**Air-water survey drone: product brief**

**Who needs it and why**
- Harbour, offshore and research teams inspect sites that lie a flight away from shore, then below the surface. Today they need a boat, an aircraft and an underwater vehicle.
- We want one autonomous flying-wing drone that flies out, dives, works submerged and flies back.
- Each is built to order for a single customer, with that customer's own payload. We expect 25 a year.

**What it must do**
- Take off and land vertically on a deck or beach, without a launcher.
- Carry up to 10 kg of payload, which may be divided into modules. The customer makes each module neutral in water.
- Have full thrust of at least 1.1 times the loaded weight.
- Enter the water, dive to 50 m and leave again without help.
- Float by itself if power fails, in fresh water and in the sea.
- See ahead under water, and know its position above and below the surface.
- Give the payload 24 V and at least 20 W.

**Limits**
- Parked, without payload: 2.2 m span, 0.9 m high, 0.35 m deep.
- Empty mass: 15 kg at most, for two people to launch from a small boat.
- Stand unaided on a surface that slopes by up to 15°.
- Electrical rating: 43.2 V nominal, to suit our ground equipment, and 8.5 kW peak.

**Environment and safety**
- Salt spray, full immersion, sun, sand and rough handling.
- Electronics protected to IP68.
- A person on deck must be able to cut every drive by hand.

**Service**
- Electronics and battery come out with hand tools, without cutting or unsoldering a cable.

**Cost**
- A premium product: function and reliability come before price. Tooling must still make sense at this volume.

---

**What the brief turns into**

I specify 13 kg empty, my tally of pieces and cables, still to be weighed, so I size thrust for 23 kg loaded: 23 × 9.81 = 226 N. At 50 m the sea presses with 0.5 MPa. Everything outside the pressure housing must work wet.

**1. Take off on the tail, with nothing that tilts**

The craft stands on its tip fins and pitches over into flight. Tilting drives would add two actuators and two loaded pivots in salt water. Separate lift drives would add at least 1.1 kg: each motor with its propeller weighs 0.56 kg. Two fixed propellers do both jobs. Elevons in their wash, and a difference in thrust, steer the hover.

The feet are 304 mm deep, flat over ±144 mm. With the centre of mass estimated at 454 mm, the craft tips at atan(144/454) = 17.6°.

**2. Flood the wing and keep one tube dry**

A sealed wing of this size would enclose roughly 40 litres, so a 13 kg craft would need about 27 kg of ballast to dive. I let the wing flood through slots and put battery and electronics in one tube. Eighteen foam blocks give the buoyancy, placed forward so that the craft floats nose up with its antenna clear.

The tube is aluminium, 110 mm across with a 1.5 mm wall. With 268 mm between the cap plugs, the Windenburg-Trilling formula gives buckling at 1.67 MPa, about 170 m. Each cap has two O-rings squeezed by 20%.

**3. Separate drives for air and water**

An air propeller could push in water, but water is some 800 times denser. At the same torque it would turn at about 9,300/√800 = 330 rpm, where a sensorless motor starts and reverses poorly. So there are four small flooded motors as well.

- **Air:** two 18.5 × 9 inch propellers on direct-drive outrunners, 137 N each. 2 × 137/226 = 1.21. Loaded hover takes 76 A per motor at 40 V and 8,500 rpm (890 rad/s); at an assumed 85% efficiency that is 76 × 40 × 0.85/890 = 2.9 N·m against 3 rated, so heating is to be tested. The controllers carry 120 A.
- **Mount:** two M4 cross screws hold each motor mount. Thrust puts 69 N on each, and 3.8 N·m across the 30 mm boom 127 N: together 144 N, or 24 MPa on the 1.5 mm wall.
- **Tips:** two ducted thrusters of 30 N. Together they hold 60/9.81 = 6.1 kg out of the water while the air propellers clear the surface.
- **Through the wing:** two ducts of 12 N hold depth and roll at low speed.

The water motors have polymer bearings and no shaft seals, so no seal can wear out.

**4. Elevons that need no sealed shaft through a wall**

A waterproof servo under each black cover drives a pushrod and horn. At 24 m/s, 353 Pa over 722 × 122 mm, acting a third of the way back, asks 1.3 N·m. The linkage ratio falls to about 0.98 at the worse end of ±30°, so 1.8 N·m rated gives 1.76. In water the same load arrives at 0.84 m/s, and above about 1 m/s full throw would work the servo above its rating. So once the air data probe reads more than 353 Pa, in air or water, the autopilot narrows the throw in proportion; how truly the probe reads under water is to be tested. At full thrust the wash adds 137/0.173 = 790 Pa over part of each elevon, unseen by the probe; that load must be worked out, and the throw limited to suit.

Each elevon turns on a 3 mm stainless rod in four polymer bushes. One hinge takes end load; the other three let the elevon grow with heat.

**5. Skins for 25 aircraft a year**

The section is symmetric, so one forming tool makes both the upper and the lower skin from 1.2 mm ABS. Carbon laminate would be lighter and stiffer, but needs hand lay-up for 50 skins a year. I accept the weight.

ABS grows more than aluminium: 819 mm × 62 × 10⁻⁶ × 40 K = 2.0 mm per side. The spars are therefore bonded only in the root ribs and slide elsewhere, with 3 mm free at each end. If the 25 × 1 mm main spar alone carried full thrust, 137 N at 0.303 m from the innermost drain holes would give 42 N·m, or about 140 MPa on the 300 mm³ left there; 6061-T6 yields at about 275 MPa. Lift, gusts and the stress peaks at the holes are still to be worked out.

**6. Payload in two equal pods**

One 5 kg pod goes under the belly on four M5 hard points; the other replaces the rear hatch on four M4 inserts. Their weights balance about the thrust plane. A single pod, 105 mm off it, would ask 5 × 9.81 × 0.105 = 5.2 N·m of constant trim, so one pod alone is forbidden.

**7. Power, and cables that let the housing out**

Twelve cells in series give 43.2 V. Four in parallel give 12 Ah and a 200 A rating, against 152 A for the air drives in loaded hover. The cells then make 152² × 0.021 = 485 W of heat. Their aluminium can sits in grease against the tube, and the autopilot lands at 70 °C.

With every load on, the pack would give 225 A × 38.5 V = 8.7 kW for seconds, so the autopilot throttles the air drives to hold it at 8.4 kW. The other loads take 0.6 kW, which leaves the air drives 7.8 of the 8.1 kW that full thrust asks. Thrust goes with power to the two thirds: 137 × (7.8/8.1)^⅔ = 134 N each, and 2 × 134/226 = 1.19.

A magnetic key on the outer face of the right tip fin arms the craft; unscrewing it cuts every drive. On the wing's upper side, beside the hatch, it would sit only 453 − 235 − 182 = 36 mm inboard of a propeller's disc and 640 − 322 = 318 mm below it, and whoever stops a runaway craft would bend down beside turning blades. On the fin it is 912 − 453 − 235 = 224 mm outside the disc, where an outstretched arm reaches it from beyond the tip. Its lead shares the tip thruster's conduit, then lies in sealant between two ridges on the fin, because a broken lead leaves the drives on and the key dead. That hazard stays open: the power board must detect a break, bar take-off and, if it happens in flight, cut the drives after landing, which isn't in the model yet. All cables enter through the rear cap, so tube and front cap slide off with none attached. Tails end in plugs under the hatches. Tip and servo leads run in conduits, motor leads in the booms. The air controllers have their fins in the propeller wash under the wing.

**Bought parts**

Motors, controllers, junction blocks, servos, ball links, bushes, air propellers, autopilot, computer, radio, antenna, camera, lamps, sonar, acoustic modem, air data probe, depth sensor, leak probes, relief valve, arming switch with its key, underwater connectors and penetrators, power pins, battery pack, seals, grommets and fasteners.

**How it is made**

- Skins: vacuum formed, then routed.
- Hatches, frames, fins, nozzles, water propellers, saddles: sintered PA12. Double curves and bosses come in one piece without tooling.
- Ribs: routed from 2 mm phenolic laminate.
- Elevons: ASA sheet, cut and bent hot.
- Tube, caps, motor mounts, horns: turned aluminium, anodised but for the horns.
- Foam: laser-cut board, and sawn strips round the housing.
- Nose window: clear resin, printed and polished.
- Two circuit boards: power, and interface.

**Order of assembly**

1. Thread ribs, hinge brackets and fins on the spars; add saddles, foam, conduits, boom sockets, controller trays and frames, and edge strips.
2. Bond the lower skin, duct sleeves and sensor bracket, then the upper skin with its frames.
3. Fit sensors, booms, motors and feet; draw the arming key's lead through the right tip conduit, then fit the thrusters.
4. Hang the elevons; fit servos, pushrods and the arming key.
5. Fit the controllers and the air data probe.
6. Build the electronics on the rear cap, close the housing, test it under vacuum and clamp it in.
7. Plug in the tails; close the side hatches, then the nose and rear hatches over their lips.
8. Check rotation and the key with the air propellers off, then fit them.

For service the hatches open in reverse order, and the housing lifts out.

**Check against the brief**

| Target | Verdict |
|---|---|
| 2.2 × 0.9 × 0.35 m parked | Met: 2.00 × 0.81 × 0.30 m, air propellers stopped along the span |
| Empty mass 15 kg | To be weighed: 13 kg specified, about 13 tallied |
| 10 kg payload, thrust 1.1 times weight | Not shown: 1.21 calculated, and 1.19 with every load on, at nominal voltage; thrust on a low pack must be worked out, and thrust and mass measured; only as two equal pods |
| 50 m | Tube met by calculation; whole craft to be tested |
| IP68, salt, sun, sand, rough handling | To be tested |
| Floats without power | To be tested: 2 to 4% reserve estimated in fresh water |
| Takes off and lands on its tail, dives, leaves the water | To be tested |
| Sight and position | Fitted: camera, sonar, modem, satellite receiver; to be tested. Under water the modem's transponder needs a USBL station at the site, to be agreed with the buyer |
| 15° slope | Tipping: met at the estimated centre of mass, 17.6°; grip of the nylon feet to be tested |
| Payload supply | Met: 24 V × 1 A = 24 W against 20 W |
| 43.2 V, 8.5 kW | 43.2 V met. Peak not shown: the autopilot's limit of 8.4 kW leaves 1% for measuring error and lag, both to be worked out; without it, every load together would take 225 A × 38.5 V = 8.7 kW for seconds, of which the air drives alone 210 A × 38.8 V = 8.1 kW |
| Hand cut-off | Key fitted 224 mm outside the air propeller's disc; target open until the power board can detect a broken lead and act on it; reach and cut-off to be tested before release, with the motors running and the air propellers off |
| Hand-tool service | Met as drawn: screws, plugs and clips free housing, battery and controllers |
| Cost | Not costed; the forming tool must be priced over 50 skins a year |

**Weak spots**

- Loaded hover uses 80% of the charge in 0.8 × 12/152 h = 3.8 minutes, unless the cells reach 70 °C first. Whether the pack covers the flight out, the dive and the flight back isn't shown; it must be worked out for distances and times to be asked of the buyer.
- Both ducts lie on one line, so the craft can't stop level under water; it needs way on for its elevons.
- The flotation reserve is thin, and the foam must be trimmed in a tank for each craft.

design.py (build123d, millimetres) builds the pieces and their assembly, and ends with product, the parts list, where each made piece names the folder of its shop programs. Its other words: bodies: what moves as one, the first standing still; joins: how the copies of a body hold; joints: a tree, each at 0 in the pose drawn; loops: pins that close a linkage; cables: drawn only; order: each copy with the way it comes from, and how far; show: about six seconds of the product at work; yearly: how many are made in a year; spec: the ratings, loads, sizes and flows of such a product; drives: what moves each axis; tools: tool points with their payload; balances: it walks, flies, swims or balances. Part 1 of 4:

FILE: design.py
"""A tailsitter flying wing that flies, dives and flies out again. It stands on its feet, nose up, upper side toward -y."""

import functools
import math
from bisect import bisect

from build123d import *


# Wing: a symmetric section, given for the right half
EDGE = [(0, 809, 6), (66, 809, 6), (76, 808, 5), (85, 803, 3.8), (93, 794, 2.8), (98, 779, 2.3), (101, 750, 2.1), (111, 704, 1.9), (132, 659, 1.8),
        (175, 607, 1.8), (230, 570, 1.9), (285, 550, 2), (399, 512, 2), (655, 426, 2), (912, 339, 2)]  # x, leading edge z, fullness of the nose
CREST = [(0, 450, 72), (60, 450, 72), (90, 447, 68), (140, 437, 55), (200, 420, 43), (280, 395, 35), (453, 355, 28), (700, 300, 22.5), (912, 255, 18.5)]  # x, crest z, half thickness
TAIL_Z, TAIL_H = 48, 1.6  # trailing edge, left open as a drain
COVE_Z, COVE_H = 183, 15  # edge of the elevon bays
WEDGE_Z = 210  # behind it the section is a plain wedge
NOSE_STATIONS = (0, 24, 46, 60, 69, 77, 84, 89, 93, 96, 98, 99.5, 101, 104, 108, 113, 120, 129, 140, 153, 168, 186, 206, 228, 252, 278, 306, 338, 370, 402)
WING_STATIONS = (438, 478, 522, 574, 635, 700, 760, 805, 835, 854, 867)
TIP_STATIONS = (877, 885, 892, 898, 903, 908, 912)
CHORD_STEPS = (0, 0.04, 0.09, 0.16, 0.25, 0.36, 0.5, 0.66, 0.83, 1, 1.15, 1.35, 1.55, 1.75, 1.9, 2, 2.15, 2.4, 2.7, 3)  # 0 leading edge, 1 crest, 2 wedge, 3 trailing edge
SHEET, SKIN = 1.2, 1.15
BOND, RIM_BOND = 0.2, 0.16  # epoxy lines: in general, and along the leading edge
BOND_BORE = 0.3  # a sintered bore over the tube that is bonded in it
UNDER = SKIN + BOND  # depth of all that is bonded under a skin
SEAM, HATCH_SEAM = 0.25, 0.5  # round each cover and fitting, and round each of the large hatches
CORNER = 3  # in routed openings
SHELL = 1.5  # wall of sintered shells
FAR = 200  # through cuts
VENTS = [(190, 560), (340, 508), (575, 432), (740, 378)]  # slots in the lower skin, by which the wing floods and vents
VENT_L, VENT_W, SWEEP = 56, 10, 18.5
DRAINS = [(0, 80, 120), (842, 110, 24), (846, 170, 40)]  # x, z, length; pliers reach the hinge rod through the last

# Frame
MAIN_SPAR_Z, MAIN_SPAR_D = 262, 25
REAR_SPAR_Z, REAR_SPAR_D = 200, 12
SPAR_WALL, SPAR_X, SPAR_END_GAP = 1, 903, 3  # only the root ribs are bonded to the spars: all else slides on them as the skins grow and shrink
SPAR_DRAINS, SPAR_DRAIN = (150, 350, 590, 740, 860), 0.24  # x, and share of the diameter: the spars flood by holes in their neutral plane
TIP_LEAD_Z, SERVO_LEAD_Z, DUCT_Z, DUCT_LEAD_Y = 286, 304, 376, -9.4  # where the leads cross the ribs
SUPPLY_LEAD_Z, SUPPLY_LEAD_Y, MOTOR_LEAD_Z = 450, -12, 402
CONDUIT_D, CONDUIT_WALL, CONDUIT_X = 12, 1, 260  # a lead and its plug are pushed through the closed wing in these
CONDUITS = {"Tip conduit": (TIP_LEAD_Z, 911), "Servo conduit": (SERVO_LEAD_Z, 436)}  # z, outer end
EDGE_LAP, EDGE_FORK = 0.25, (2, 6, 6)  # the strips that both skins lap on: their reach on the scale of CHORD_STEPS; a rib's fork: cheek, high, deep
NOSE_LAP, NOSE_LAP_X = 10, 210  # the strip round the blunt nose: its half height, and its outer end
GROMMET_HOLE, GROMMET_BORE, GROMMET_D, GROMMET_LIP = 20, 16, 25, 2
RIB_T, RIB_WEB, RIB_CORNER = 2, 7, 4
RIB_TAIL_Z, RIB_RAMP, SPAR_BAY = 188, 12, (214, 242)
RIBS = {  # x, tail z, nose z, windows from z to z
    "Root rib": (84, 66, 716, [(130, 186), SPAR_BAY, (283, 372), (402, 440), (460, 534), (552, 688)]),
    "Bay rib": (290, RIB_TAIL_Z, 534, [SPAR_BAY, (316, 358), (394, 434), (470, 518)]),
    "Duct rib": (412, RIB_TAIL_Z, 494, [SPAR_BAY, (316, 345), (353, 385), (440, 476)]),
    "Servo rib": (510, RIB_TAIL_Z, 462, [SPAR_BAY, (298, 345), (353, 426)]),
    "Outer rib": (665, RIB_TAIL_Z, 411, [SPAR_BAY, (298, 330), (338, 388)]),
    "Tip rib": (821, 66, 360, [SPAR_BAY, (298, 336)]),
}
GROMMETS = {"Bay rib": [(DUCT_Z, DUCT_LEAD_Y), (SUPPLY_LEAD_Z, SUPPLY_LEAD_Y)], "Duct rib": [(MOTOR_LEAD_Z, 0)]}  # z, y
ROOT_X, BAY_X, DUCT_RIB_X, SERVO_RIB_X = (RIBS[name][0] for name in ("Root rib", "Bay rib", "Duct rib", "Servo rib"))
RIB_SIDE = RIB_T / 2 + BOND / 2  # from a rib's middle to what is bonded on it

# Buoyancy: rigid closed-cell foam of 100 kg/m3, far forward so that the craft floats nose up with its antenna clear. It is pared to trim in a tank
FOAM_T, KEEL_FOAM = 25, (402, 688, 50)  # z from, z to, half height
BAY_FOAM_Z = 464  # the foam in the side bays begins ahead of the controllers
CHEEK_FOAM, SHOULDER_FOAM, NOSE_FOAM, NOSE_FOAM_T = (BAY_FOAM_Z, 536, 590, 665), (BAY_FOAM_Z, 536, 580, 625), (710, 742, 775), 20  # z of each corner
FLANK_FOAM, TEMPLE_FOAM, TEMPLE_FOAM_T = (BAY_FOAM_Z, 536, 570, 595), (666, 700, 730), 12
BAY_FOAM, BAY_FOAM_NOSE = [(283, BAY_FOAM_Z), (283, 524), (200, 565)], 600  # the slab's outer corners, and its front corner
CORNER_FOAM, CORNER_FOAM_W, CORNER_FOAM_Y, CORNER_FOAM_R, FACETS = (490, 690), 50, 66, 56.3, (22, 47, 72)  # four strips round the housing

# Hatches
HATCH_T, HATCH_R = 1.2, 4
HATCH_RIB_W, HATCH_RIB_H = 1.5, 8  # under the hatches, each as (x from, x to), (z from, z to)
NOSE_RIBS = [((-60, -60), (500, 744)), ((60, 60), (500, 744)), ((-60, 60), (725, 725))]
REAR_RIBS = [((-70, 70), (z, z)) for z in (312, 340)]
SIDE_RIBS = [((90, 220), (z, z)) for z in (405, 435, 465, 495)] + [((x, x), (378, z)) for x, z in ((105, 495), (145, 524), (185, 524))]
HATCH_X, TAB_X, STEP_X, BAY_HATCH_X = 81, 65, 196, 231
NOSE_HATCH_Z, FORE_Z, AFT_Z, REAR_HATCH_Z = 759, 535, 366, 287
FORE_TAB_Z, AFT_TAB_Z, FORE_STEP_Z, AFT_STEP_Z = 493, 407, 512, 392
HATCH_LIP_X, HATCH_LIP_W, HATCH_LIP_L = 25, 30, 7  # a side hatch's lips: middle, width, and reach to each side of the seam
ROW_X = 73
NOSE_SCREWS = [(ROW_X, 751), (ROW_X, 543), (0, 501)]
SIDE_SCREWS = [(127, 526), (223, 450), (128, 376)]
REAR_SCREWS = [(ROW_X, 357), (ROW_X, 295), (0, 399)]
JIG_SCREW = (272, 404)  # draws the side frame up to the skin while its bond cures
SPOT, PAD_D, PAD_DEPTH, BOSS_D, BOSS_DEPTH = 0.3, 10, 2.8, 14, 9.8  # a screw's spot face, the hatch's pad and the frame's boss
FRAME_T, FRAME_LAP, LEDGE, FRAME_SPLITS = 2.5, 10, 8, (345, 555)
WASHER_D, WASHER_T, HATCH_HOLE = 12, 1, 5.5  # the wide holes take up the scatter of skin, frames and hatches
DECK_Z, DECK_SEAT, DECK_FLOOR = 322, 22, 3
MODEM_X, MODEM_D, MODEM_H = -205, 38, 48
SWITCH_AT, SWITCH_D, SWITCH_H, KEY_H = (78, 115), 30, 14, 16  # y and z on the right fin's outer face, beside the tip thruster's jet
KEY_BEND, KEY_LEAD_H = (14, 231), 1.8  # y and z where its lead, come out of the fairing, turns toward it; the lead's height over the fin
KEY_RIDGES = ((20, 124), (1.4, 3.2), 3.5)  # they guard the lead: from and to, inner and outer edge, high
KEY_THREAD, KEY_THREAD_L = 24, 12  # M24 x 1

# Nose
WINDOW_X, WINDOW_Z, WINDOW_LAP = 55, 787, 4
LOBES = [(0, 794, 14), (-43, 785, 9), (43, 785, 9)]  # x, z, radius
PORT_X, PORT_Z = 53, 781  # the sonar looks out through the lower skin
BULKHEAD_X, BULKHEAD_Z, BULKHEAD_T = 62, 737, 4
BRACKET_SIDE, SHELF_Z = (3, 779), 724  # the sensor bracket's sides: thick, front end
PLATE_X, PLATE_FOOT, PLATE_SCREW = 56, 3, (51.5, 729)  # the camera plate
BAFFLE_Y, BAFFLE_Z = (0, 4), 807
EYE_Y, EYE_D, EYE_L, LAMP_X = -14, 26, 48, 36  # camera and lamps
SONAR, SONAR_Z, SONAR_SCREW = (98, 34, 44), 734, (18, 746)
ANTENNA, ANTENNA_Y = (26, 12, 24), -37
STEM_D, STEM_L = 10, 10  # M10 x 1 bulkhead thread
PROBE_Y, PROBE_Z, PROBE_FOOT, PROBE_SCREW_X, PROBE_PAD = 61.5, 722, (31, 15, 3), 11, 6  # the air data probe's seat under the nose
PROBE_D, PROBE_MAST, PROBE_TUBE = 8, 26.5, (-10, 68)  # its tube: across, from the seat, behind and ahead of the mast

# Payload: two pods of equal mass, one on the back and one under the belly, so that their common centre lies on the propellers' plane of thrust. Each is trimmed to neutral by its own foam
HARD_X, HARD_Y, HARD_D, HARD_BLOCK_Y = 66, 69, 12, 54  # the belly pod's four M5 hard points, on the saddles
BACK_POINTS = [NOSE_SCREWS[1], REAR_SCREWS[0]]  # the back pod takes the rear hatch's place, and is bolted to these four M4 hatch inserts
BACK_FORK = (22, 9)  # under each, the frame straddles the root rib: long, deep
PAYLOAD_LEAD_Z, PAYLOAD_LEAD_D = 322, 18  # the belly pod's lead comes up through the lower skin
POD_KG, POD_Y, POD_Z = 5, 105, 450  # each pod, and its centre of mass

# Air drives
BOOM_X, BOOM_D, BOOM_WALL, BOOM_Z = 453, 30, 1.5, 433
SOCKET_D, SOCKET_Z, SOCKET_BLEND, SOCKET_FLOOR = 33, 528, 8, 3
NOTCH_W, NOTCH_Z = 60, 456  # the socket's cuff lies flush in the skins
MOUNT_Z, MOUNT_D, MOUNT_H, MOUNT_FLOOR, MOUNT_WALL = 596, 77, 16, 4, 2
SLEEVE_D, SLEEVE_L, SLEEVE_PLAY, CROSS_SCREW = 36, 36, 0.1, 27
BOOM_PLUG_BORE, BOOM_PLUG_L, ELBOW_BORE = 15, 14, 20
LEAD_BUSH_BORE, LEAD_BUSH_FLANGE, LEAD_BUSH_L = 13, (18, 1), 16  # keeps the motor's leads off the plug's edges
MOUNT_LEAD_D, MOUNT_DRAIN_D, MOUNT_DRAIN_PCD = 20, 12, 54
MOUNT_NECK, MOUNT_SLOT_W, MOUNT_SLOT_Y, MOUNT_SLOT_DEPTH = 8, 14, 26, 13  # the boom ends this far under the floor; a slot on the belly side leads the motor's leads over its end
PHASE_D, PHASE_PCD, PHASE_Y, PHASE_LEAN, PHASE_RUN, PHASE_CHANNEL = 5.5, 6.4, 15, 45, 14, (-5, 7)  # three leads leave the motor's base beside its bearing tube, leaning toward the boom
MOTOR_PCD, MOTOR_H, MOTOR_SHAFT = 50, 40, 10
MOTOR_BEARING, MOTOR_BEARING_Z, STATOR = (22, 6), (5, 26), (66, 20)  # 6900, stainless
PROP_PCD, PROP_PILOT, HUB_D, HUB_H, PLATE_T = 20, 6, 30, 4.5, 2.5
BLADE = [(11, 18, 4, 2.2, 3.6), (30, 24, 18, 5.5, 4), (60, 32, 25, 9, 3.6), (100, 36, 20, 8, 3), (150, 33, 13.6, 6.5, 2.3), (200, 24, 10.3, 5, 1.6), (226, 15, 9.2, 4.3, 1.2), (237, 5, 8.7, 4, 0.8)]  # radius, chord, pitch angle, height, thickness

# Fins and feet
FIN_X, FIN_T, FIN_WALL, TONGUE = 912, 4, 6, 23
SKIN_X = FIN_X - FIN_T - BOND / 2
FIN_APEX_Z, FIN_APEX_H, FIN_H, FOOT_H = 280, 15, 142, 152  # half heights
BLEND_X, BLEND_H = 862, 24  # the skins flare into the fins, most at the trailing edge
FOOT_LAP, FOOT_LAP_T, FOOT_R, SOLE = 22, 3, 8, 3
FOOT_SCREWS_Y, FOOT_SCREW_Z = (-110, -55, 55, 110), 59
FOOT_SLOT_L = 4.4  # the outer holes are slots, which take up the scatter of foot and fin
GUSSET = (4, 3, 20)  # stands out, thick, lower end
FAIRING_SCREWS_Z, FAIRING_PEG_Z, FAIRING_PEG_D, FAIRING_SEAT = (301, 320), 236, 6, 6
FAIRING_Z, FAIRING_CENTRE_X, FAIRING_X, FAIRING_WALL = 236, 916, 997, 1.8
FAIRING_EYE_Z, FAIRING_EYE_D = 269, 8
INTAKE, INTAKE_WEB = (68, 12, 17.5, 26.5), 2  # the fairing's scoops: width, depth, and half axes round the nose cone
CHEEK_W, CHEEK_Z = 22, (197, 247)

# Water drives: each about its own z, the motor's base on z = 0 and its rotor below
TIP_X, TIP_Z = 960, 229
NOZZLE_D, NOZZLE_BORE, NOZZLE_L = 78, 66, 34
ARM_R, ARM_T, ARM_FOOT_D, ARM_FOOT_T = 37, 2.6, 6.5, 3
PAD_R, PAD_SCREWS = 41, [(y, z) for y in (-6, 6) for z in (-10, -25)]
POD_D, SEAT_T, NOSE_CONE_L, TAIL_CONE_Z = 32, 5, 25, (-29, -57)
CONE_SCREW_R, CONE_SCREW_SEAT, LEAD_LEAN = 12.5, 2, 35
WET_D, WET_L, WET_BASE, WET_SHAFT = 28, 24, 4, 4  # flooded outrunner
WET_HOLES = [(8, 0), (-8, 0), (0, 9.5), (0, -9.5)]
WET_PROP_PCD, CUP_Z, CUP_FLOOR = 12, -6, 2
TIP_BLADES = (3, 32.2, -14, [(14, 17, 42), (24, 24, 27), (33, 20, 20)])  # count, tip radius, z, (radius, chord, pitch angle)
DUCT_X, DUCT_D, DUCT_FLANGE_D, DUCT_SEAT_Y, DOME_L = 363, 72, 84, -12, 12
DUCT_BLADES = (4, 35, -14, [(14, 8, 30), (25, 7, 20), (35, 6, 15)])

# Elevons: each about the middle of its hinge line
ELEVON_X, ELEVON_L, ELEVON_GAP, HINGE_Z = 455, 722, 1, 170
ELEVON_R, ELEVON_T, ELEVON_TAIL, THROW = 13.7, 0.8, 0.9, 30
ELEVON_LEAN = math.degrees(math.asin((ELEVON_R - ELEVON_TAIL) / (HINGE_Z - TAIL_Z)))
FLAT_L = (HINGE_Z - TAIL_Z) * math.cos(math.radians(ELEVON_LEAN))
HINGE_PITCH, HINGE_RIB_W, LOCK_RIB_W, HORN_RIB_W, ELEVON_RIB_L = 236, 14, 9, 18, 104
HINGES = [k * HINGE_PITCH for k in (-1.5, -0.5, 0.5, 1.5)]
LOCATING, FLOATING = HINGES[1], HINGES[:1] + HINGES[2:]  # one hinge takes the end load; the others let the elevon grow with heat
LOCKS = [-HINGE_PITCH, HINGE_PITCH]
ELEVON_DRAINS, ELEVON_DRAIN = [k * HINGE_PITCH / 4 for k in (-5, -3, -1, 1, 3, 5)], (40, 5, 100)  # length, width, along the flat
ELEVON_VENT_D = 8  # over each drain, in the crown of the nose: the air leaves each bay as the craft settles tail first
ROD_D, ROD_PLAY, ROD_TAIL, ROD_WAY_D = 3, 0.3, 40, 5
LUG_H, LUG_SWING, LOCATING_SLOT, FLOATING_SLOT, NOSE_SLOT = 9, 55, 5.6, 7.6, 7
BUSH_D, BUSH_L, BUSH_FLANGE, BUSH_T = 4.5, 5, 7.5, 0.75
BRACKET_W, BRACKET_Z = 10, (186.5, 210)
BRACKET_PEG_D, RIB_SCREW_ALONG = 4, 8  # a peg in the lower skin places each bracket, and a screw each hinge rib
GLUE_PORT, GLUE_PORT_ALONG, GLUE_GROOVE = 2, 96, (3, 0.4, 14, 100)  # epoxy is injected once a rib is in place; its groove: wide, deep, from, to
LINK_X = 449
HORN_ALONG, HORN_D, HORN_POST_D, HORN_CONE, HORN_PIN, HORN_H = 5, 18, 14, 6, 20, 25
HORN_SLOT, HORN_SLOT_W, HORN_FLATS, HORN_FLAT_Z = 11, 6.1, 12, 15
HORN_TAP, HORN_DRILL, HORN_SEAT, HORN_WAY_D = 7.6, 8.7, 18.5, 8.5  # its screw comes through the elevon from below
BALL_D, BALL_W, LINK_EYE_D, LINK_L, LINK_NECK = 7, 6, 10, 18, 5.5
PUSHROD_D, PUSHROD_L, PUSHROD_THREAD, RELIEF = 4, 142, 12, 1.2
SERVO_Y, SERVO_Z, SERVO_ARM, ARM_PLATE = -12, 324.5, 30, 4
SERVO_CASE, SERVO_UP, SERVO_DOWN, SERVO_AXIS = (40.4, 20), 10, 26.7, 10.1  # standard servo
SERVO_EARS, SERVO_HOLES, SERVO_COLLAR, SERVO_SPLINE = (54.5, 2.5), (49.5, 10), 1.6, (5.9, 3.8)
SERVO_X = LINK_X + BALL_W / 2 + ARM_PLATE + SERVO_SPLINE[1] + 0.5 + SERVO_COLLAR + SERVO_UP  # the ears' seat
COVER_X, COVER_Z, COVER_SIZE, COVER_SCREWS = 460, 334.5, (84, 58), (74, 49)
COVER_T, COVER_SLOT_Z, COVER_SLOT_W, COVER_PAD_D, LUG_T = 2.5, (309, 358), 10, 8, 7

# Dry housing
HOUSING_Z, HOUSING_L = 545, 320  # middle, and length over the caps
TUBE_D, TUBE_WALL, SEAL_BORE = 110, 1.5, 107.2
MOUTH_BORE, MOUTH_L, LEAD_IN = 108.2, 6, 1.5  # wide enough for the O-rings to pass the screw holes uncut
CAP_FLANGE, CAP_FLOOR, FRONT_FLOOR, CAP_PLUG, CAP_PLAY, CAP_SCREW, CAP_SCREWS = 6, 10, 4.5, 20, 0.2, 4, 6
CAP_ROOM_D, CAP_LEDGE, CAP_SKIRT_D = 90, 13, 99  # the hollow, and where it widens
CAP_TAP, POST_TAP, UNDER_TAP = 6, 6.8, 0.8  # depths of blind threads, and of the drilled hole beyond
RING_D, RING_CORD, GROOVE_D, GROOVE_W, GROOVES = 103, 2.5, 103.2, 3.4, (8, 13.6)  # O-rings, squeezed 20%
CUSHION_D, CUSHION_GROOVE_D, CUSHION_Z = 106, 106.4, 1.5  # an O-ring round each flange, which saddle and yoke squeeze 16%
TUBE_L = HOUSING_L - 2 * CAP_FLANGE
REAR_Z, FRONT_Z = HOUSING_Z - HOUSING_L / 2, HOUSING_Z + HOUSING_L / 2
PORTS = {  # every lead enters by the rear cap, so the tube and the front cap slide off with none attached
    "camera": (-30, -24), "antenna": (0, -39), "sonar": (30, -24),  # the only plugs on the cap: right under the rear hatch, with room for fingers on both sides
    "left": (-10.5, -6), "right": (10.5, -6), "charge": (-10.5, 28), "payload": (10.5, 28),  # penetrators, whose tails end in plugs under the hatches
    "depth": (0, 11)}
AIR_PORTS, AIR_PIN = [(38, 2), (32, 21)], (37, 10)  # the right air drive's penetrators, plus and minus; its pins on the power board, plus toward -y
PLUG_H, LOCK_SLEEVE_D, PENETRATOR_H = 40, 15, 18  # a connector as mated
IN_LINE_D, COLLAR_T, IN_LINE_SLEEVE = 12, 2, (10, 28)  # an in-line plug lies in its clip between two collars; its sleeve from, to
CLIP_W, CLIP_WALL, CLIP_PLAY, CLIP_BARB, CLIP_STALK = 6, 1.5, 0.2, 0.4, 5
SERVICE_X, SERVICE_Y, SERVICE_Z, SERVICE_ENDS = 20, 10, 309, (-8, 32)  # the sockets for charger and payload stand upright under the rear hatch
SERVICE_WEB, SERVICE_RIB = 294, 12  # the rear frame's web that carries their clips: its face, and the ribs behind it
NOSE_LEADS = {"camera": (0, EYE_Y), "left lamp": (-LAMP_X, EYE_Y), "right lamp": (LAMP_X, EYE_Y), "sonar": (20, BAFFLE_Y[1] + SONAR[1] / 2), "antenna": (-9, ANTENNA_Y)}  # where each leaves its unit
SADDLE_W, SADDLE_WEB, SADDLE_BAND, SADDLE_LIP_D, SADDLE_PLAY, END_PLAY = 14, 3, 2.5, 100, 0.3, 0.5
HEAD_ROOM = (58.3, 4)  # pockets in saddle and yoke for the heads of the caps' screws: radius, half width
YOKE_SCREW_X, YOKE_EAR, SPINE = 65, 5.5, (14, 3.5)
POSTS = [(x, y) for x in (-20, 20) for y in (-36, 36)]
DISC_D, SIDE_NOTCH, EDGE_NOTCH, DECK_NOTCH = 100, (32, 30), (40, 26), 32  # boards and deck; cable notches: from the axis, wide
BILGE_Y = 41  # they end here on the belly side, where a leak gathers
BOARD_T, POWER_T, DECK_T, CRADLE_T, CRADLE_D = 1.6, 2, 2, 4, 105
LEVELS = [(40, BOARD_T), (20, DECK_T), (25, POWER_T), (20, CRADLE_T)]  # standoff, and what lies on it
LEVEL_Z = [REAR_Z + CAP_FLOOR + sum(map(sum, LEVELS[:k])) + LEVELS[k][0] for k in range(len(LEVELS))]
INTERFACE_Z, AVIONICS_Z, POWER_Z, CRADLE_Z = LEVEL_Z
BATTERY_PLAY, BATTERY_L = 0.2, 156  # 48 cells 18650 in two layers take 105 across and 138 of the length; the rest is bus bars, insulation and the protection board
BATTERY_D = TUBE_D - 2 * TUBE_WALL - BATTERY_PLAY  # its can slides into the tube on heat-conducting grease
BATTERY_GROOVE = (5, 4)  # along its belly side, for the front probe's lead and the way to the relief valve: wide, deep
BATTERY_PAD, PAD_T, PAD_RING, PAD_GAP = 4, 6, (80, 96), 12  # the foam ring ahead of it: squeezed, free, across, and its gap
KEEPER_T, FINGER_W, CRADLE_WINDOW = 2.5, 10, (27, 32, 50)  # a window: x, wide, long
CRADLE_SINK = 1.2  # the cradle's screws lie this far under the pack
BATTERY_Z = CRADLE_Z + CRADLE_T
PIN_D, PIN_H, PIN_STEM, PIN_FLANGE, SHROUD_D = 8, 14, 6, (10, 1.5), 13  # 8 mm bullet contacts
BATTERY_PINS = [(0, -14), (0, 2)]  # plus, minus: the pack plugs on through two holes in its cradle, and only the right way round
COMPUTER, COMPUTER_HOLES = (55, 40, 12), (48, 33)
AUTOPILOT, AUTOPILOT_Y, RADIO, RADIO_Y, LEAK_PROBE = (39, 54, 16), -3, (30, 14, 9), 32, (10, 10, 3)
REAR_PROBE, FRONT_PROBE = (49.2, REAR_Z + 18), (45.5, FRONT_Z - 19)  # y and z of the leak probes' pads: one in each cap's hollow, on the belly side
INTERFACE_PLUGS = {"left": (-24, 19), "right": (24, 19), "modem": (-6, 26), "air data": (-2, 4), "payload": (8, 26), "camera": (-22.5, -5), "sonar": (24, -5), "depth": (-9, -28),  # toward the cap
                   "rear leak": (-7, 34.5), "front leak": (9, 34.5),
                   "outputs": (0, 25), "autopilot": (0, 33.5), "computer": (-28, -27), "supply": (0, -35)}
SUPPLY_PITCH, SUPPLY_HOLE = 6, 2.15  # the supply lead is soldered into the interface board
POWER_PLUGS = {"interface": (0, -35), "sense": (8, 35), "key": (27, -1)}  # all on its underside

# Motor controllers: those for water lie in the flooded side bays, those for air have their fins in the propellers' wash under the wing
TRAY_Y, TRAY_T, TRAY_Z, TRAY_FLANGE = 8, 2, (394, 456), 8
WET_ESC, WET_ESC_X, WET_ESC_Z, JUNCTION_X = (24, 12, 45), (156, 200), 424, 112  # tip, duct
ESC_EAR, ESC_EAR_T = 4.5, 2
JUNCTION_H, SIDE_PLUG_Y, SIDE_THREAD, SIDE_THREAD_L, SIDE_PLUG = 26, -9, 14, 10, (18, 24, 13, 36)  # the junction's socket, M14 x 1; its plug: sleeve across and long, boot across, and length
SUPPLY_X, SUPPLY_Y, SUPPLY_ENDS = (148, 178), -20, (-18, 32)  # the air controller's supply parts at two in-line plugs, clipped over the tray under the side hatch: plus, minus
AIR_ESC, AIR_ESC_AT, AIR_ESC_SEAT, AIR_ESC_PLAY = (74, 40, 15), (351, 455), 3.8, 1
HEAT_SINK, SINK_HOLES, SINK_FINS = (94, 50, 3), (84, 38), (13, 6, 1.2, 8)  # fins: count, pitch, thick, high

# Fasteners: ISO 7380 and ISO 10642 heads, heat-set inserts
BUTTON = {2.5: (4.7, 1.4, 1.5), 3: (5.7, 1.65, 2), 4: (7.6, 2.2, 2.5), 5: (9.5, 2.75, 3)}  # across, high, key
SUNK = {3: (6.72, 1.86, 2), 4: (8.96, 2.48, 2.5)}
CLEAR = {2.2: 2.4, 2.5: 2.9, 3: 3.4, 4: 4.5, 10: 10.5}
INSERT_L = {3: 4, 4: 5, 5: 7}
TAPPING_D, TAPPING_PILOT = 2.2, 1.75

SIDES = (-1, 1)
X, Y, Z = Vector(1, 0, 0), Vector(0, 1, 0), Vector(0, 0, 1)
LOW = (Align.CENTER, Align.CENTER, Align.MIN)
CUT, KEEP = Mode.SUBTRACT, Mode.INTERSECT


# ---------------------------------------------------------------- the wing's surface

def smooth(rows, at):
    """The rows' values at that place, on curves that pass through them and never overshoot."""
    k = min(max(bisect([r[0] for r in rows], at) - 1, 0), len(rows) - 2)

    def slope(i, c):
        p, q = ((rows[j + 1][c] - rows[j][c]) / (rows[j + 1][0] - rows[j][0]) for j in (max(i - 1, 0), min(i, len(rows) - 2)))
        return 2 * p * q / (p + q) if p * q > 0 else 0

    h = rows[k + 1][0] - rows[k][0]
    return [ease((at - rows[k][0]) / h, rows[k][c], h * slope(k, c), rows[k + 1][c], h * slope(k + 1, c)) for c in range(1, len(rows[0]))]


def ease(t, a, rise_a, b, rise_b):
    return (1 + 2 * t) * (1 - t) ** 2 * a + t * (1 - t) ** 2 * rise_a + t * t * (3 - 2 * t) * b + t * t * (t - 1) * rise_b


@functools.cache
def station(x):
    return (*smooth(EDGE, abs(x)), *smooth(CREST, abs(x)))


def height(x, z):
    """Half the wing's thickness, with the blend into the fin."""
    return airfoil(x, z) + BLEND_H * (max(abs(x) - BLEND_X, 0) / (SKIN_X - BLEND_X)) ** 3.5 * (max(FIN_APEX_Z - z, 0) / (FIN_APEX_Z - TAIL_Z)) ** 1.4


def airfoil(x, z):
    """An elliptic nose, a smooth run from the crest, and the wedge."""
    edge, full, crest, half = station(x)
    wedge = (COVE_H - TAIL_H) / (COVE_Z - TAIL_Z)
    if z >= crest:
        return half * math.sqrt(max(1 - ((z - crest) / (edge - crest)) ** full, 0))
    if z <= WEDGE_Z:
        return TAIL_H + wedge * (z - TAIL_Z)
    return ease((z - WEDGE_Z) / (crest - WEDGE_Z), airfoil(x, WEDGE_Z), (crest - WEDGE_Z) * wedge, half, 0)


def normal(x, z):
    return Vector(height(x - 0.5, z) - height(x + 0.5, z), -1, height(x, z - 0.5) - height(x, z + 0.5)).normalized()


def room(x, z, depth=UNDER):
    """Half the free height at that depth under the surface."""
    return height(x, z) + depth / normal(x, z).Y


def spot(x, u):
    edge, _, crest, _ = station(x)
    z = crest + (edge - crest) * math.cos(u * math.pi / 2) if u <= 1 else crest - (crest - WEDGE_Z) * (u - 1) if u <= 2 else WEDGE_Z - (WEDGE_Z - TAIL_Z) * (u - 2)
    return Vector(x, -math.copysign(height(x, z), u), z)


def chord(x, depth, flat, reach=3):
    """The upper surface at one station, sunk by depth; flat keeps the points in the station's plane."""
    points = []
    for u in (u for u in CHORD_STEPS if u <= reach):
        at = x
        for _ in range(5 if flat else 1):
            p = spot(at, u) + (spot(at + 0.01, u) - spot(at - 0.01, u)).cross(spot(at, u + 1e-4) - spot(at, u - 1e-4)).normalized() * depth
            at += x - p.X
        points.append(Vector(x if flat else p.X, p.Y, p.Z))
    return points


def curve(points):
    return Edge.make_spline(points, parameters=list(CHORD_STEPS[:len(points)]))


def closed(points):
    """A whole section from its upper half."""
    below = [Vector(p.X, -p.Y, p.Z) for p in points]
    steps = CHORD_STEPS[:len(points)]
    return Wire([Edge.make_spline(below[:0:-1] + points, parameters=[-u for u in steps[:0:-1]] + list(steps)), Edge.make_line(points[-1], below[-1])])


def both(values):
    return tuple(-v for v in values[:0:-1]) + tuple(values)


def between(x0, x1, count=5):
    return tuple(x0 + (x1 - x0) * k / (count - 1) for k in range(count))


SPAN, CENTRE = both(NOSE_STATIONS + WING_STATIONS + TIP_STATIONS), both(NOSE_STATIONS)
NOSE, MID_WING = between(-EDGE[1][0], EDGE[1][0], 7), (*NOSE_STATIONS[-6:], *WING_STATIONS[:4])
TIP = WING_STATIONS[-3:] + TIP_STATIONS


@functools.cache
def layer(top, bottom, stations):
    """A shell that follows the upper surface between two depths."""
    wires = []
    for x in stations:
        a, b = (chord(x, depth, x in (stations[0], stations[-1])) for depth in (top, bottom))
        wires.append(Wire([curve(a), Edge.make_line(a[-1], b[-1]), curve(b), Edge.make_line(b[0], a[0])]))
    return Solid.make_loft(wires)


@functools.cache
def core(depth, stations, reach=2.4):
    """All of the wing that lies deeper than depth."""
    return Solid.make_loft([closed(chord(x, depth, x in (stations[0], stations[-1]), reach)) for x in stations])


# ---------------------------------------------------------------- places and features

def aim(at, way, across=None):
    return Plane(origin=at, z_dir=way, x_dir=across).location


def lift(place, by):
    return place * Pos(0, 0, by)


def seat(x, z, depth=0.0):
    """A place on the upper surface, or under it, with its z pointing out."""
    return lift(aim((x, -height(x, z), z), normal(x, z)), -depth)


def pairs(points):
    return [(s * x, z) for x, z in points for s in (SIDES if x else (1,))]


def grid(size, centre=(0, 0)):
    return [(centre[0] + a * size[0] / 2, centre[1] + b * size[1] / 2) for a in SIDES for b in SIDES]


def ring(diameter, count, start=0):
    return [(diameter / 2 * math.cos(a), diameter / 2 * math.sin(a)) for a in (math.radians(start + 360 * k / count) for k in range(count))]


def flat_places(points, z=0, on=Location()):
    return [on * Pos(x, y, z) for x, y in points]


def block(xs, ys, zs, mode=Mode.ADD):
    with Locations(tuple(sum(v) / 2 for v in (xs, ys, zs))):
        Box(*(abs(v[1] - v[0]) for v in (xs, ys, zs)), mode=mode)


def pegs(places, d, start, end, mode=Mode.ADD):
    """A cylinder along the z of each place."""
    with Locations(*[lift(p, (start + end) / 2) for p in places]):
        Cylinder(d / 2, abs(end - start), mode=mode)


def holes(places, d, start, end):
    pegs(places, d, start, end, CUT)


def mouths(places, d, edge=0.4):
    """A 90 degree lead-in at each hole's mouth, for holes that run down from their places."""
    with Locations(*[lift(p, -edge) for p in places]):
        Cone(d / 2, d / 2 + edge + 0.2, edge + 0.2, align=LOW, mode=CUT)


def sunk_holes(places, thread, depth):
    holes(places, CLEAR[thread], -depth, 1)
    mouths(places, CLEAR[thread], (SUNK[thread][0] - CLEAR[thread]) / 2)


def insert_holes(places, thread, depth):
    holes(places, thread + 1, -depth, 0.5)


def turned(points, mode=Mode.ADD):
    """A revolve about z from (radius, z) corners."""
    with BuildSketch(Plane.XZ) as section:
        Polygon(*points, align=None)
    revolve(section.sketch, Axis.Z, mode=mode)


def through(sketch, mode=CUT):
    """A plan (x, z) sketch, taken through the wing."""
    extrude(Plane.XZ * sketch, amount=FAR, both=True, mode=mode)


def span(half):
    return -half, half


def on_side(part, side):
    return part if side > 0 else part.mirror(Plane.YZ)


HERE = [Location()]


# ---------------------------------------------------------------- skins, hatches and window

def rounded_plan(corners, grow=0.0):
    with BuildSketch() as plan:
        Polygon(*(corners if sum(a[0] * b[1] - a[1] * b[0] for a, b in zip(corners, corners[1:] + corners[:1])) > 0 else corners[::-1]), align=None)
        if grow:
            offset(amount=grow, kind=Kind.INTERSECTION)
        fillet(plan.vertices(), HATCH_R)
    return plan.sketch


def mirrored(half):
    return half + [(-x, z) for x, z in half[::-1]]


BAY_CORNERS = [(STEP_X, FORE_Z), (STEP_X, FORE_STEP_Z), (BAY_HATCH_X, FORE_STEP_Z), (BAY_HATCH_X, AFT_STEP_Z), (STEP_X, AFT_STEP_Z), (STEP_X, AFT_Z)]
OPENING = mirrored([(HATCH_X, NOSE_HATCH_Z), (HATCH_X, FORE_Z), *BAY_CORNERS, (HATCH_X, AFT_Z), (HATCH_X, REAR_HATCH_Z)])
NOSE_HATCH = mirrored([(HATCH_X, NOSE_HATCH_Z), (HATCH_X, FORE_Z), (TAB_X, FORE_Z), (TAB_X, FORE_TAB_Z)])
REAR_HATCH = mirrored([(TAB_X, AFT_TAB_Z), (TAB_X, AFT_Z), (HATCH_X, AFT_Z), (HATCH_X, REAR_HATCH_Z)])
SIDE_HATCH = [(0, FORE_TAB_Z), (TAB_X, FORE_TAB_Z), (TAB_X, FORE_Z), *BAY_CORNERS, (TAB_X, AFT_Z), (TAB_X, AFT_TAB_Z), (0, AFT_TAB_Z)]
NOSE_Z, RUN_OUT = EDGE[0][1], 14  # notches run out past the wing's edge


def window_plan(grow=0.0):
    with BuildSketch() as plan:
        with Locations((0, (WINDOW_Z + NOSE_Z + RUN_OUT) / 2)):
            RectangleRounded(2 * (WINDOW_X + grow), NOSE_Z + RUN_OUT - WINDOW_Z + 2 * grow, CORNER + grow)
        for x, z, r in LOBES:
            with Locations((x, z)):
                Circle(r + grow)
    return plan.sketch


def notch_plan(grow=0.0):
    top = station(BOOM_X - NOTCH_W / 2)[0] + 4 * RUN_OUT
    with BuildSketch() as plan:
        with Locations((BOOM_X, (NOTCH_Z + top) / 2)):
            RectangleRounded(NOTCH_W + 2 * grow, top - NOTCH_Z + 2 * grow, NOTCH_W * 0.4)
    return plan.sketch


def skin_openings(upper):
    with BuildSketch() as plan:
        with Locations(*pairs([(ELEVON_X, (COVE_Z + TAIL_Z - RUN_OUT) / 2)])):
            RectangleRounded(ELEVON_L + 2 * ELEVON_GAP, COVE_Z - TAIL_Z + RUN_OUT, CORNER)
        with Locations(*pairs([(DUCT_X, DUCT_Z)])):
            Circle(DUCT_D / 2 + SEAM)
        with Locations((0, 0), (-2 * BOOM_X, 0)):
            add(notch_plan())
        if upper:
            add([rounded_plan(OPENING), window_plan()])
            with Locations(*pairs([(COVER_X, COVER_Z)])):
                RectangleRounded(*(v + 2 * SEAM for v in COVER_SIZE), CORNER)
            with Locations((MODEM_X, DECK_Z)):
                Circle(MODEM_D / 2 + 2 * SEAM)
        else:
            with Locations((0, (PORT_Z + NOSE_Z + RUN_OUT) / 2)):
                RectangleRounded(2 * PORT_X, NOSE_Z + RUN_OUT - PORT_Z, CORNER)
            for x, z in pairs(VENTS):
                with Locations((x, z)):
                    SlotOverall(VENT_L, VENT_W, rotation=-math.copysign(SWEEP, x))
            for x, z, length in DRAINS:
                with Locations(*pairs([(x, z)])):
                    SlotOverall(length, VENT_W)
            with Locations(*pairs([AIR_ESC_AT])):
                RectangleRounded(*(v + 2 * AIR_ESC_PLAY for v in HEAT_SINK[:2]), CORNER)
            with Locations((0, PROBE_Z)):
                RectangleRounded(*(v + 2 * HATCH_SEAM for v in PROBE_FOOT[:2]), CORNER)
            with Locations(*[(p.position.X, p.position.Z) for end in SIDES for p in hard_points(end)]):
                Circle(HARD_D / 2 + BOND_BORE)
            with Locations((0, PAYLOAD_LEAD_Z)):
                Circle(PAYLOAD_LEAD_D / 2)
    return plan.sketch


def skin_holes(upper):
    """Diameter and places: for the side frames' screws, or for the hinge brackets' pegs."""
    return (CLEAR[4], pairs([JIG_SCREW])) if upper else (BRACKET_PEG_D + BOND, pairs([(ELEVON_X + x, REAR_SPAR_Z) for x in HINGES]))


def wing_skin(upper):
    d, points = skin_holes(upper)
    with BuildPart() as skin:
        add(layer(0, SKIN, SPAN))
        block(span(SKIN_X), (-FAR, -RIM_BOND / 2), (0, 2 * NOSE_Z), KEEP)
        through(skin_openings(upper))
        holes([aim((x, 0, z), -Y) for x, z in points], d, 0, FAR)
    return skin.part


def make_upper_skin():
    return wing_skin(True)


def make_lower_skin():
    """Formed on the same tool as the upper skin, and turned over."""
    return wing_skin(False)


def hatch(corners, screws, ribs):
    seats, inside = [seat(*p) for p in screws], core(HATCH_T / 2, CENTRE)
    with BuildSketch() as lines:
        for xs, zs in ribs:
            with Locations((sum(xs) / 2, sum(zs) / 2)):
                Rectangle(xs[1] - xs[0] + HATCH_RIB_W, zs[1] - zs[0] + HATCH_RIB_W)
    with BuildPart() as cover:
        add(layer(0, HATCH_T, CENTRE))
        through(rounded_plan(corners, -HATCH_SEAM), KEEP)
        with BuildPart():
            add(inside)
            through(lines.sketch, KEEP)
            add(Pos(0, HATCH_RIB_H, 0) * inside, mode=CUT)
        pegs(seats, PAD_D, -PAD_DEPTH, -HATCH_T + SPOT)
        holes(seats, WASHER_D + HATCH_HOLE - CLEAR[4], -SPOT, 2)
        holes(seats, HATCH_HOLE, -BOSS_DEPTH, 0)
    return cover.part


def make_nose_hatch():
    return hatch(NOSE_HATCH, pairs(NOSE_SCREWS), NOSE_RIBS)


def make_rear_hatch():
    return hatch(REAR_HATCH, pairs(REAR_SCREWS), REAR_RIBS)


@functools.cache
def make_right_hatch():
    """Two lips reach under the nose and rear hatches, which hold its inner end down"""
    with BuildSketch() as lips:
        with Locations((HATCH_LIP_X, FORE_TAB_Z), (HATCH_LIP_X, AFT_TAB_Z)):
            RectangleRounded(HATCH_LIP_W, 2 * HATCH_LIP_L, CORNER)
    with BuildPart() as cover:
        add(layer(HATCH_T / 2, UNDER + SHELL, CENTRE))
        through(lips.sketch, KEEP)
        with BuildPart(mode=CUT):
            add(layer(0, UNDER, CENTRE))
            through(rounded_plan(SIDE_HATCH, -HATCH_SEAM))
        add(hatch(SIDE_HATCH, SIDE_SCREWS, SIDE_RIBS))
    return cover.part


def make_left_hatch():
    return on_side(make_right_hatch(), -1)


def back_fork(z):
    """Two cheeks astride the root rib, and a gusset from the inner one to the boss."""
    (long, deep), half = BACK_FORK, RIB_SIDE + FRAME_T
    along, foot = (z - long / 2, z + long / 2), deep - room(ROOT_X, z, UNDER + FRAME_T)
    with BuildPart() as fork:
        block((ROOT_X - half, ROOT_X + half), (-FAR, foot), along)
        block((ROW_X + PAD_D / 2, ROOT_X - half), (-FAR, -room(ROW_X, z, BOSS_DEPTH)), (z - BOSS_D / 4, z + BOSS_D / 4))
        add(core(UNDER + FRAME_T / 2, CENTRE), mode=KEEP)
        block((ROOT_X - RIB_SIDE, ROOT_X + RIB_SIDE), span(FAR), along, CUT)
        with BuildSketch(Plane.XY.offset(z)):  # lead-in
            with Locations((ROOT_X, foot)):
                RegularPolygon(RIB_SIDE + 1, 4)
        extrude(amount=long, both=True, mode=CUT)
    return fork.part


def frame_screws(xs, zs):
    return [(x, z) for x, z in pairs(NOSE_SCREWS + SIDE_SCREWS + REAR_SCREWS) if x and xs[0] < x < xs[1] and zs[0] < z < zs[1]]


FRAMES = {"Nose frame": (span(BAY_X), (FRAME_SPLITS[1], NOSE_Z)), "Rear frame": (span(BAY_X), (MAIN_SPAR_Z, FRAME_SPLITS[0])),
          "Left frame": ((-BAY_X, 0), FRAME_SPLITS), "Right frame": ((0, BAY_X), FRAME_SPLITS)}


def clip(reach):
    """A snap clip round the z axis for an in-line plug: it opens toward +x, and stands on a stalk that ends at -reach."""
    bore, mouth = (IN_LINE_D + CLIP_PLAY) / 2, IN_LINE_D / 2 - CLIP_BARB
    throat, outer = math.sqrt(bore ** 2 - mouth ** 2), bore + CLIP_WALL
    with BuildPart() as holder:
        with BuildSketch():
            Circle(outer)
            Rectangle(reach, CLIP_STALK, align=(Align.MAX, Align.CENTER))
            Circle(bore, mode=CUT)
            Polygon((0, -mouth), (throat + 0.5, -mouth), (outer, -outer), (outer, outer), (throat + 0.5, mouth), (0, mouth), align=None, mode=CUT)
        extrude(amount=CLIP_W)
    return holder.part


SERVICE_PLACES = [aim((s * SERVICE_X, SERVICE_Y, SERVICE_Z), -Y, Z) for s in SIDES]  # charge, payload


def frame(xs, zs, deck=None):
    """A ledge for the hatches, bonded under the upper skin. A side frame also has a boss for its jig screw, a cup for its deck fitting if that has a diameter, and two forks that take the back pod's load into the root rib"""
    screws = frame_screws(xs, zs)
    seats = [seat(*p) for p in screws]
    with BuildSketch() as plan:
        add(rounded_plan(OPENING, FRAME_LAP))
        add(rounded_plan(OPENING, -LEDGE), mode=CUT)
        with Locations(*screws):
            Circle(BOSS_D / 2 + 1.5)
        with Locations((sum(xs) / 2, sum(zs) / 2)):
            Rectangle(xs[1] - xs[0], zs[1] - zs[0] - 2 * SEAM, mode=KEEP)
        if deck:
            x, d = deck
            jig = (math.copysign(JIG_SCREW[0], x), JIG_SCREW[1])
            if d:
                with Locations((x, DECK_Z)):
                    Circle(d / 2 + FRAME_LAP)
                with Locations((math.copysign(STEP_X - BOSS_D, x), (DECK_Z + AFT_Z) / 2)):
                    Rectangle(2 * BOSS_D, AFT_Z - DECK_Z)
            SlotCenterPoint((math.copysign((BAY_HATCH_X + FRAME_LAP + JIG_SCREW[0]) / 2, x), jig[1]), jig, BOSS_D + 2)
    with BuildPart() as ledge:
        add(layer(UNDER, UNDER + FRAME_T, CENTRE))
        through(plan.sketch, KEEP)
        pegs(seats, BOSS_D, -BOSS_DEPTH, -PAD_DEPTH - 0.2)
        for side, z in (p for p in screws if (abs(p[0]), p[1]) in BACK_POINTS):
            add(on_side(back_fork(z), side))
        holes(seats, PAD_D + 2, -PAD_DEPTH, 1)
        insert_holes([lift(p, -PAD_DEPTH) for p in seats], 4, BOSS_DEPTH)
        if deck:
            if d:
                axis = [aim((x, 0, DECK_Z), -Y)]
                with BuildPart():
                    pegs(axis, d + 2 * SEAM + 2 * FRAME_T, DECK_SEAT - DECK_FLOOR, FAR)
                    add(core(UNDER + FRAME_T / 2, CENTRE), mode=KEEP)
                holes(axis, d + 2 * SEAM, DECK_SEAT, FAR)
                holes(axis, CLEAR[10], 0, FAR)
            pegs([seat(*jig)], PAD_D, -BOSS_DEPTH, -PAD_DEPTH)
            insert_holes([seat(*jig, UNDER)], 4, BOSS_DEPTH)
    return ledge.part


def make_nose_frame():
    return frame(*FRAMES["Nose frame"])


def make_rear_frame():
    """A web hangs from its ledge, with the clips of the two service sockets"""
    back = SERVICE_WEB - FRAME_T
    with BuildPart() as ledge:
        with BuildSketch(*[Plane.YZ.offset(s * SERVICE_X) for s in SIDES]):
            Polygon((SERVICE_Y, back), (-height(0, back), back), (-height(0, back), back - SERVICE_RIB), align=None)
        extrude(amount=SHELL / 2, both=True)
        block(span(SERVICE_X + CLIP_STALK), (-FAR, SERVICE_Y), (back, SERVICE_WEB))
        add(core(UNDER + FRAME_T / 2, CENTRE), mode=KEEP)
        with BuildSketch() as window:
            with Locations((0, SERVICE_WEB)):
                Rectangle(2 * (SERVICE_X - CLIP_STALK), 4 * FRAME_T)
        extrude(Plane.XZ.offset(-SERVICE_Y + CLIP_W) * window.sketch, amount=height(0, back) - CLIP_W, mode=CUT)
        add([place * clip(SERVICE_Z - SERVICE_WEB) for place in SERVICE_PLACES])
        add(frame(*FRAMES["Rear frame"]))
    return ledge.part

def make_left_frame():
    return frame(*FRAMES["Left frame"], (MODEM_X, MODEM_D))


def make_right_frame():
    return frame(*FRAMES["Right frame"], (1, 0))


def make_nose_window():
    """Flush with the nose, on a flange under the skin. It has water on both sides."""
    with BuildPart() as window:
        add(layer(0, UNDER + SHELL, NOSE))
        block(span(FAR), (-FAR, -SEAM), (BULKHEAD_Z, NOSE_Z + 1), KEEP)
        through(window_plan(WINDOW_LAP), KEEP)
        with BuildPart(mode=CUT):
            add(layer(-1, UNDER, NOSE))
            through(window_plan(-SEAM))
    return window.part


# ---------------------------------------------------------------- frame

def tube(d, wall, length):
    with BuildPart() as length_of_tube:
        with BuildSketch():
            Circle(d / 2)
            Circle(d / 2 - wall, mode=CUT)
        extrude(amount=length)
    return length_of_tube.part


def spar_drains(d):
    return [p for x in SPAR_DRAINS for s in SIDES for p in radial(SPAR_X + s * x, d / 2)]


def spar(d):
    with BuildPart() as length:
        add(tube(d, SPAR_WALL, 2 * SPAR_X))
        holes(spar_drains(d), round(SPAR_DRAIN * d), -2 * SPAR_WALL, 1)
    return length.part


def make_main_spar():
    return spar(MAIN_SPAR_D)


def make_rear_spar():
    return spar(REAR_SPAR_D)


def rib_plan(name):
    """A rib lying flat: the chord along x. Its blunt nose leaves a way for air along the leading edge."""
    x, tail, nose, windows = RIBS[name]
    outer, crest = x + RIB_T / 2, station(x)[2]
    step = REAR_HATCH_Z - FRAME_LAP - 2  # from here on the root rib passes under the hatch frames

    def edge(z, side, framed):
        return z, side * room(outer, z, UNDER + (FRAME_T + BOND) * framed)

    knots = [*between(WEDGE_Z, step - RIB_RAMP, 3), *between(step, crest, 5 if crest > step + 30 else 2)[:-1]] if crest > step else list(between(WEDGE_Z, crest, 3)[:-1])
    knots += [crest + (nose - crest) * f for f in (0, 0.25, 0.5, 0.7, 0.84, 0.94, 1)]
    with BuildSketch() as plan:
        with BuildLine():
            for side in SIDES:
                Line(edge(tail, side, False), edge(WEDGE_Z, side, False))
                for a, b in zip(knots, knots[1:]):
                    framed = x == ROOT_X and side < 0 and a >= step
                    if b == step:
                        Line(edge(a, side, False), edge(b, side, x == ROOT_X and side < 0))
                    else:
                        ThreePointArc(*(edge(z, side, framed) for z in (a, (a + b) / 2, b)))
            Line(edge(tail, -1, False), edge(tail, 1, False))
            Line(edge(nose, -1, x == ROOT_X), edge(nose, 1, False))
        make_face()
        for a, b in windows:
            web = RIB_WEB + FRAME_T * (x == ROOT_X and b > step)
            with BuildSketch(mode=CUT) as window:
                Polygon(*[(z, side * max(room(outer, z) - web, RIB_CORNER + 0.5) if z > WEDGE_Z else side * (room(outer, z) - 3)) for z, side in ((a, -1), (b, -1), (b, 1), (a, 1))], align=None)
                fillet(window.vertices(), RIB_CORNER)
        for z, d in ((MAIN_SPAR_Z, MAIN_SPAR_D + BOND), (REAR_SPAR_Z, REAR_SPAR_D + BOND)) + ((HINGE_Z, ROD_WAY_D),) * (name == "Tip rib"):
            with Locations((z, 0)):
                Circle(d / 2, mode=CUT)
        for place in GROMMETS.get(name, ()):
            with Locations(place):
                Circle(GROMMET_HOLE / 2, mode=CUT)
        for z in (z for z, end in CONDUITS.values() if CONDUIT_X < x < end):
            with Locations((z, 0)):
                Circle((CONDUIT_D + BOND) / 2, mode=CUT)
    return plan.sketch


def plate(plan, thickness):
    with BuildPart() as flat:
        extrude(plan, amount=thickness, dir=Z)
    return flat.part


def make_root_rib():
    return plate(rib_plan("Root rib"), RIB_T)


def make_bay_rib():
    return plate(rib_plan("Bay rib"), RIB_T)


def make_duct_rib():
    return plate(rib_plan("Duct rib"), RIB_T)


def make_servo_rib():
    return plate(rib_plan("Servo rib"), RIB_T)


def make_outer_rib():
    return plate(rib_plan("Outer rib"), RIB_T)


def make_tip_rib():
    return plate(rib_plan("Tip rib"), RIB_T)


def make_tip_conduit():
    return tube(CONDUIT_D, CONDUIT_WALL, CONDUITS["Tip conduit"][1] - CONDUIT_X)


def make_servo_conduit():
    return tube(CONDUIT_D, CONDUIT_WALL, CONDUITS["Servo conduit"][1] - CONDUIT_X)


def edge_strip(xs, stations, ribs):
    """A channel inside the leading edge: it lines the skins up, and each is bonded on it with a lap. Its forks space the ribs"""
    cheek, high, deep = EDGE_FORK
    lips = [(x, spot(x, EDGE_LAP).Z) for x in stations]
    with BuildSketch() as plan:
        with BuildLine():
            Spline(*lips)
            Polyline(lips[-1], (stations[-1], NOSE_Z + RUN_OUT), (stations[0], NOSE_Z + RUN_OUT), lips[0])
        make_face()
    with BuildPart() as strip:
        add(core(UNDER, stations))
        add(core(UNDER + SHELL, stations), mode=CUT)
        block(xs, span(FAR), (0, NOSE_Z), KEEP)
        through(plan.sketch, KEEP)
        for x, _, nose, _ in (RIBS[name] for name in ribs):
            with BuildPart():
                add(core(UNDER + SHELL / 2, stations))
                block((x - RIB_SIDE - cheek, x + RIB_SIDE + cheek), span(high / 2), (nose - deep, NOSE_Z), KEEP)
                block((x - RIB_SIDE, x + RIB_SIDE), span(high), (0, nose + BOND), CUT)
    return strip.part


def make_nose_edge_strip():
    with BuildPart() as strip:
        add(core(UNDER, CENTRE))
        add(core(UNDER + SHELL, CENTRE), mode=CUT)
        block((BULKHEAD_X + HATCH_SEAM, NOSE_LAP_X), span(NOSE_LAP), (FORE_Z, NOSE_Z), KEEP)
    return strip.part


def make_inner_edge_strip():
    return edge_strip((NOSE_LAP_X + HATCH_SEAM, DUCT_RIB_X + RIB_SIDE - BOND), NOSE_STATIONS[-10:] + WING_STATIONS[:2], ["Bay rib"])


def make_outer_edge_strip():
    return edge_strip((SERVO_RIB_X - RIB_SIDE + BOND, FIN_X - FIN_T - TONGUE - BOND), WING_STATIONS + TIP_STATIONS[:4], ["Outer rib", "Tip rib"])


def keel_foam_plan():
    a, b, half = KEEL_FOAM
    return rounded_plan([(a, -half), (b, -half), (b, half), (a, half)])


def make_keel_foam():
    return plate(keel_foam_plan(), FOAM_T)


def fitted_foam(outer_x, zs, thickness):
    """A slice of the wing's section, which clears the frames, and under a hatch its ribs and bosses too."""
    half = [(z, round(room(outer_x, z, UNDER + FRAME_T + 2 if FORE_Z + FRAME_LAP < z and outer_x > ROOT_X else BOSS_DEPTH + 1))) for z in zs]
    return plate(rounded_plan([(z, -y) for z, y in half] + half[::-1]), thickness)


CHEEK_X, SHOULDER_X, FLANK_X, BAY_FOAM_X = (ROOT_X + RIB_SIDE + k * (FOAM_T + BOND / 2) for k in range(4))  # inboard faces
NOSE_FOAM_X = BULKHEAD_X + BOND / 2


def make_cheek_foam():
    return fitted_foam(CHEEK_X + FOAM_T, CHEEK_FOAM, FOAM_T)


def make_shoulder_foam():
    return fitted_foam(SHOULDER_X + FOAM_T, SHOULDER_FOAM, FOAM_T)


def make_flank_foam():
    return fitted_foam(FLANK_X + FOAM_T, FLANK_FOAM, FOAM_T)


def make_temple_foam():
    return fitted_foam(CHEEK_X + TEMPLE_FOAM_T, TEMPLE_FOAM, TEMPLE_FOAM_T)


def make_nose_foam():
    return fitted_foam(NOSE_FOAM_X + NOSE_FOAM_T, NOSE_FOAM, NOSE_FOAM_T)


def make_bay_foam():
    """A slab in the wing's middle plane, cut to the bay's plan."""
    return plate(rounded_plan([(BAY_FOAM_X, BAY_FOAM_NOSE), (BAY_FOAM_X, BAY_FOAM_Z), *BAY_FOAM]), FOAM_T)


def corner_foam_section():
    """About the housing's axis: three square faces, and three facets that clear the tube."""
    inner = (SPINE[0] + BOND) / 2
    outer, angles = inner + CORNER_FOAM_W, [math.radians(a) for a in FACETS]
    ends = [(x, (CORNER_FOAM_R - x * math.cos(a)) / math.sin(a)) for x, a in ((outer, angles[0]), (inner, angles[-1]))]
    bends = [[CORNER_FOAM_R / math.cos((b - a) / 2) * f((a + b) / 2) for f in (math.cos, math.sin)] for a, b in zip(angles, angles[1:])]
    return [(round(x, 1), round(y, 1)) for x, y in (ends[0], (outer, CORNER_FOAM_Y), (inner, CORNER_FOAM_Y), ends[1], *bends[::-1])]


def make_corner_foam():
    with BuildPart() as strip:
        with BuildSketch():
            Polygon(*corner_foam_section(), align=None)
        extrude(amount=(CORNER_FOAM[1] - CORNER_FOAM[0]) / 2, both=True)
    return strip.part


def make_grommet():
    with BuildPart() as grommet:
        for start in (0, -RIB_T - GROMMET_LIP):
            pegs(HERE, GROMMET_D, start, start + GROMMET_LIP)
        fillet(grommet.edges().filter_by(GeomType.CIRCLE), 0.4 * GROMMET_LIP)
        pegs(HERE, GROMMET_HOLE, -RIB_T, 0)
        holes(HERE, GROMMET_BORE, -RIB_T - GROMMET_LIP, GROMMET_LIP)
    return grommet.part


TRAY_X = (JUNCTION_X, *WET_ESC_X)


def esc_screws(side):
    return [aim((side * (x + s * (WET_ESC[0] / 2 + ESC_EAR)), TRAY_Y, WET_ESC_Z), -Y) for x in TRAY_X for s in SIDES]


def supply_places(side):
    return [aim((side * x, SUPPLY_Y, TRAY_Z[0]), Z, -Y) for x in SUPPLY_X]


@functools.cache
def make_right_tray():
    """Carries one side's junction, two water controllers and the air controller's two supply plugs between two ribs"""
    xs = (ROOT_X + RIB_SIDE, BAY_X - RIB_SIDE)
    with BuildPart() as tray:
        block(xs, (TRAY_Y, TRAY_Y + TRAY_FLANGE), TRAY_Z)
        block((xs[0] + TRAY_T, xs[1] - TRAY_T), (TRAY_Y + TRAY_T, FAR), (TRAY_Z[0] + TRAY_T, TRAY_Z[1] - TRAY_T), CUT)
        with BuildSketch() as windows:
            with Locations((xs[1] - 34, sum(TRAY_Z) / 2)):
                RectangleRounded(54, 46, 8)
            with Locations(*[(x, WET_ESC_Z) for x in TRAY_X]):
                RectangleRounded(WET_ESC[0] - 8, WET_ESC[2] - 10, 4)
        through(windows.sketch)
        add([place * clip(TRAY_Y - SUPPLY_Y) for place in supply_places(1)])
        pegs(esc_screws(1), 8, -6, 0)
        insert_holes(esc_screws(1), 3, 7)
    return tray.part


def make_left_tray():
    return on_side(make_right_tray(), -1)


def air_esc_place(side):
    """The seat of an air controller's heat sink in the lower skin, with its z pointing out."""
    x, z = side * AIR_ESC_AT[0], AIR_ESC_AT[1]
    out = Vector(normal(x, z).X, -normal(x, z).Y, normal(x, z).Z)
    return lift(aim((x, height(x, z), z), out, out.cross(Z)), -AIR_ESC_SEAT)


def sink_screws(side):
    return flat_places(grid(SINK_HOLES), on=air_esc_place(side))
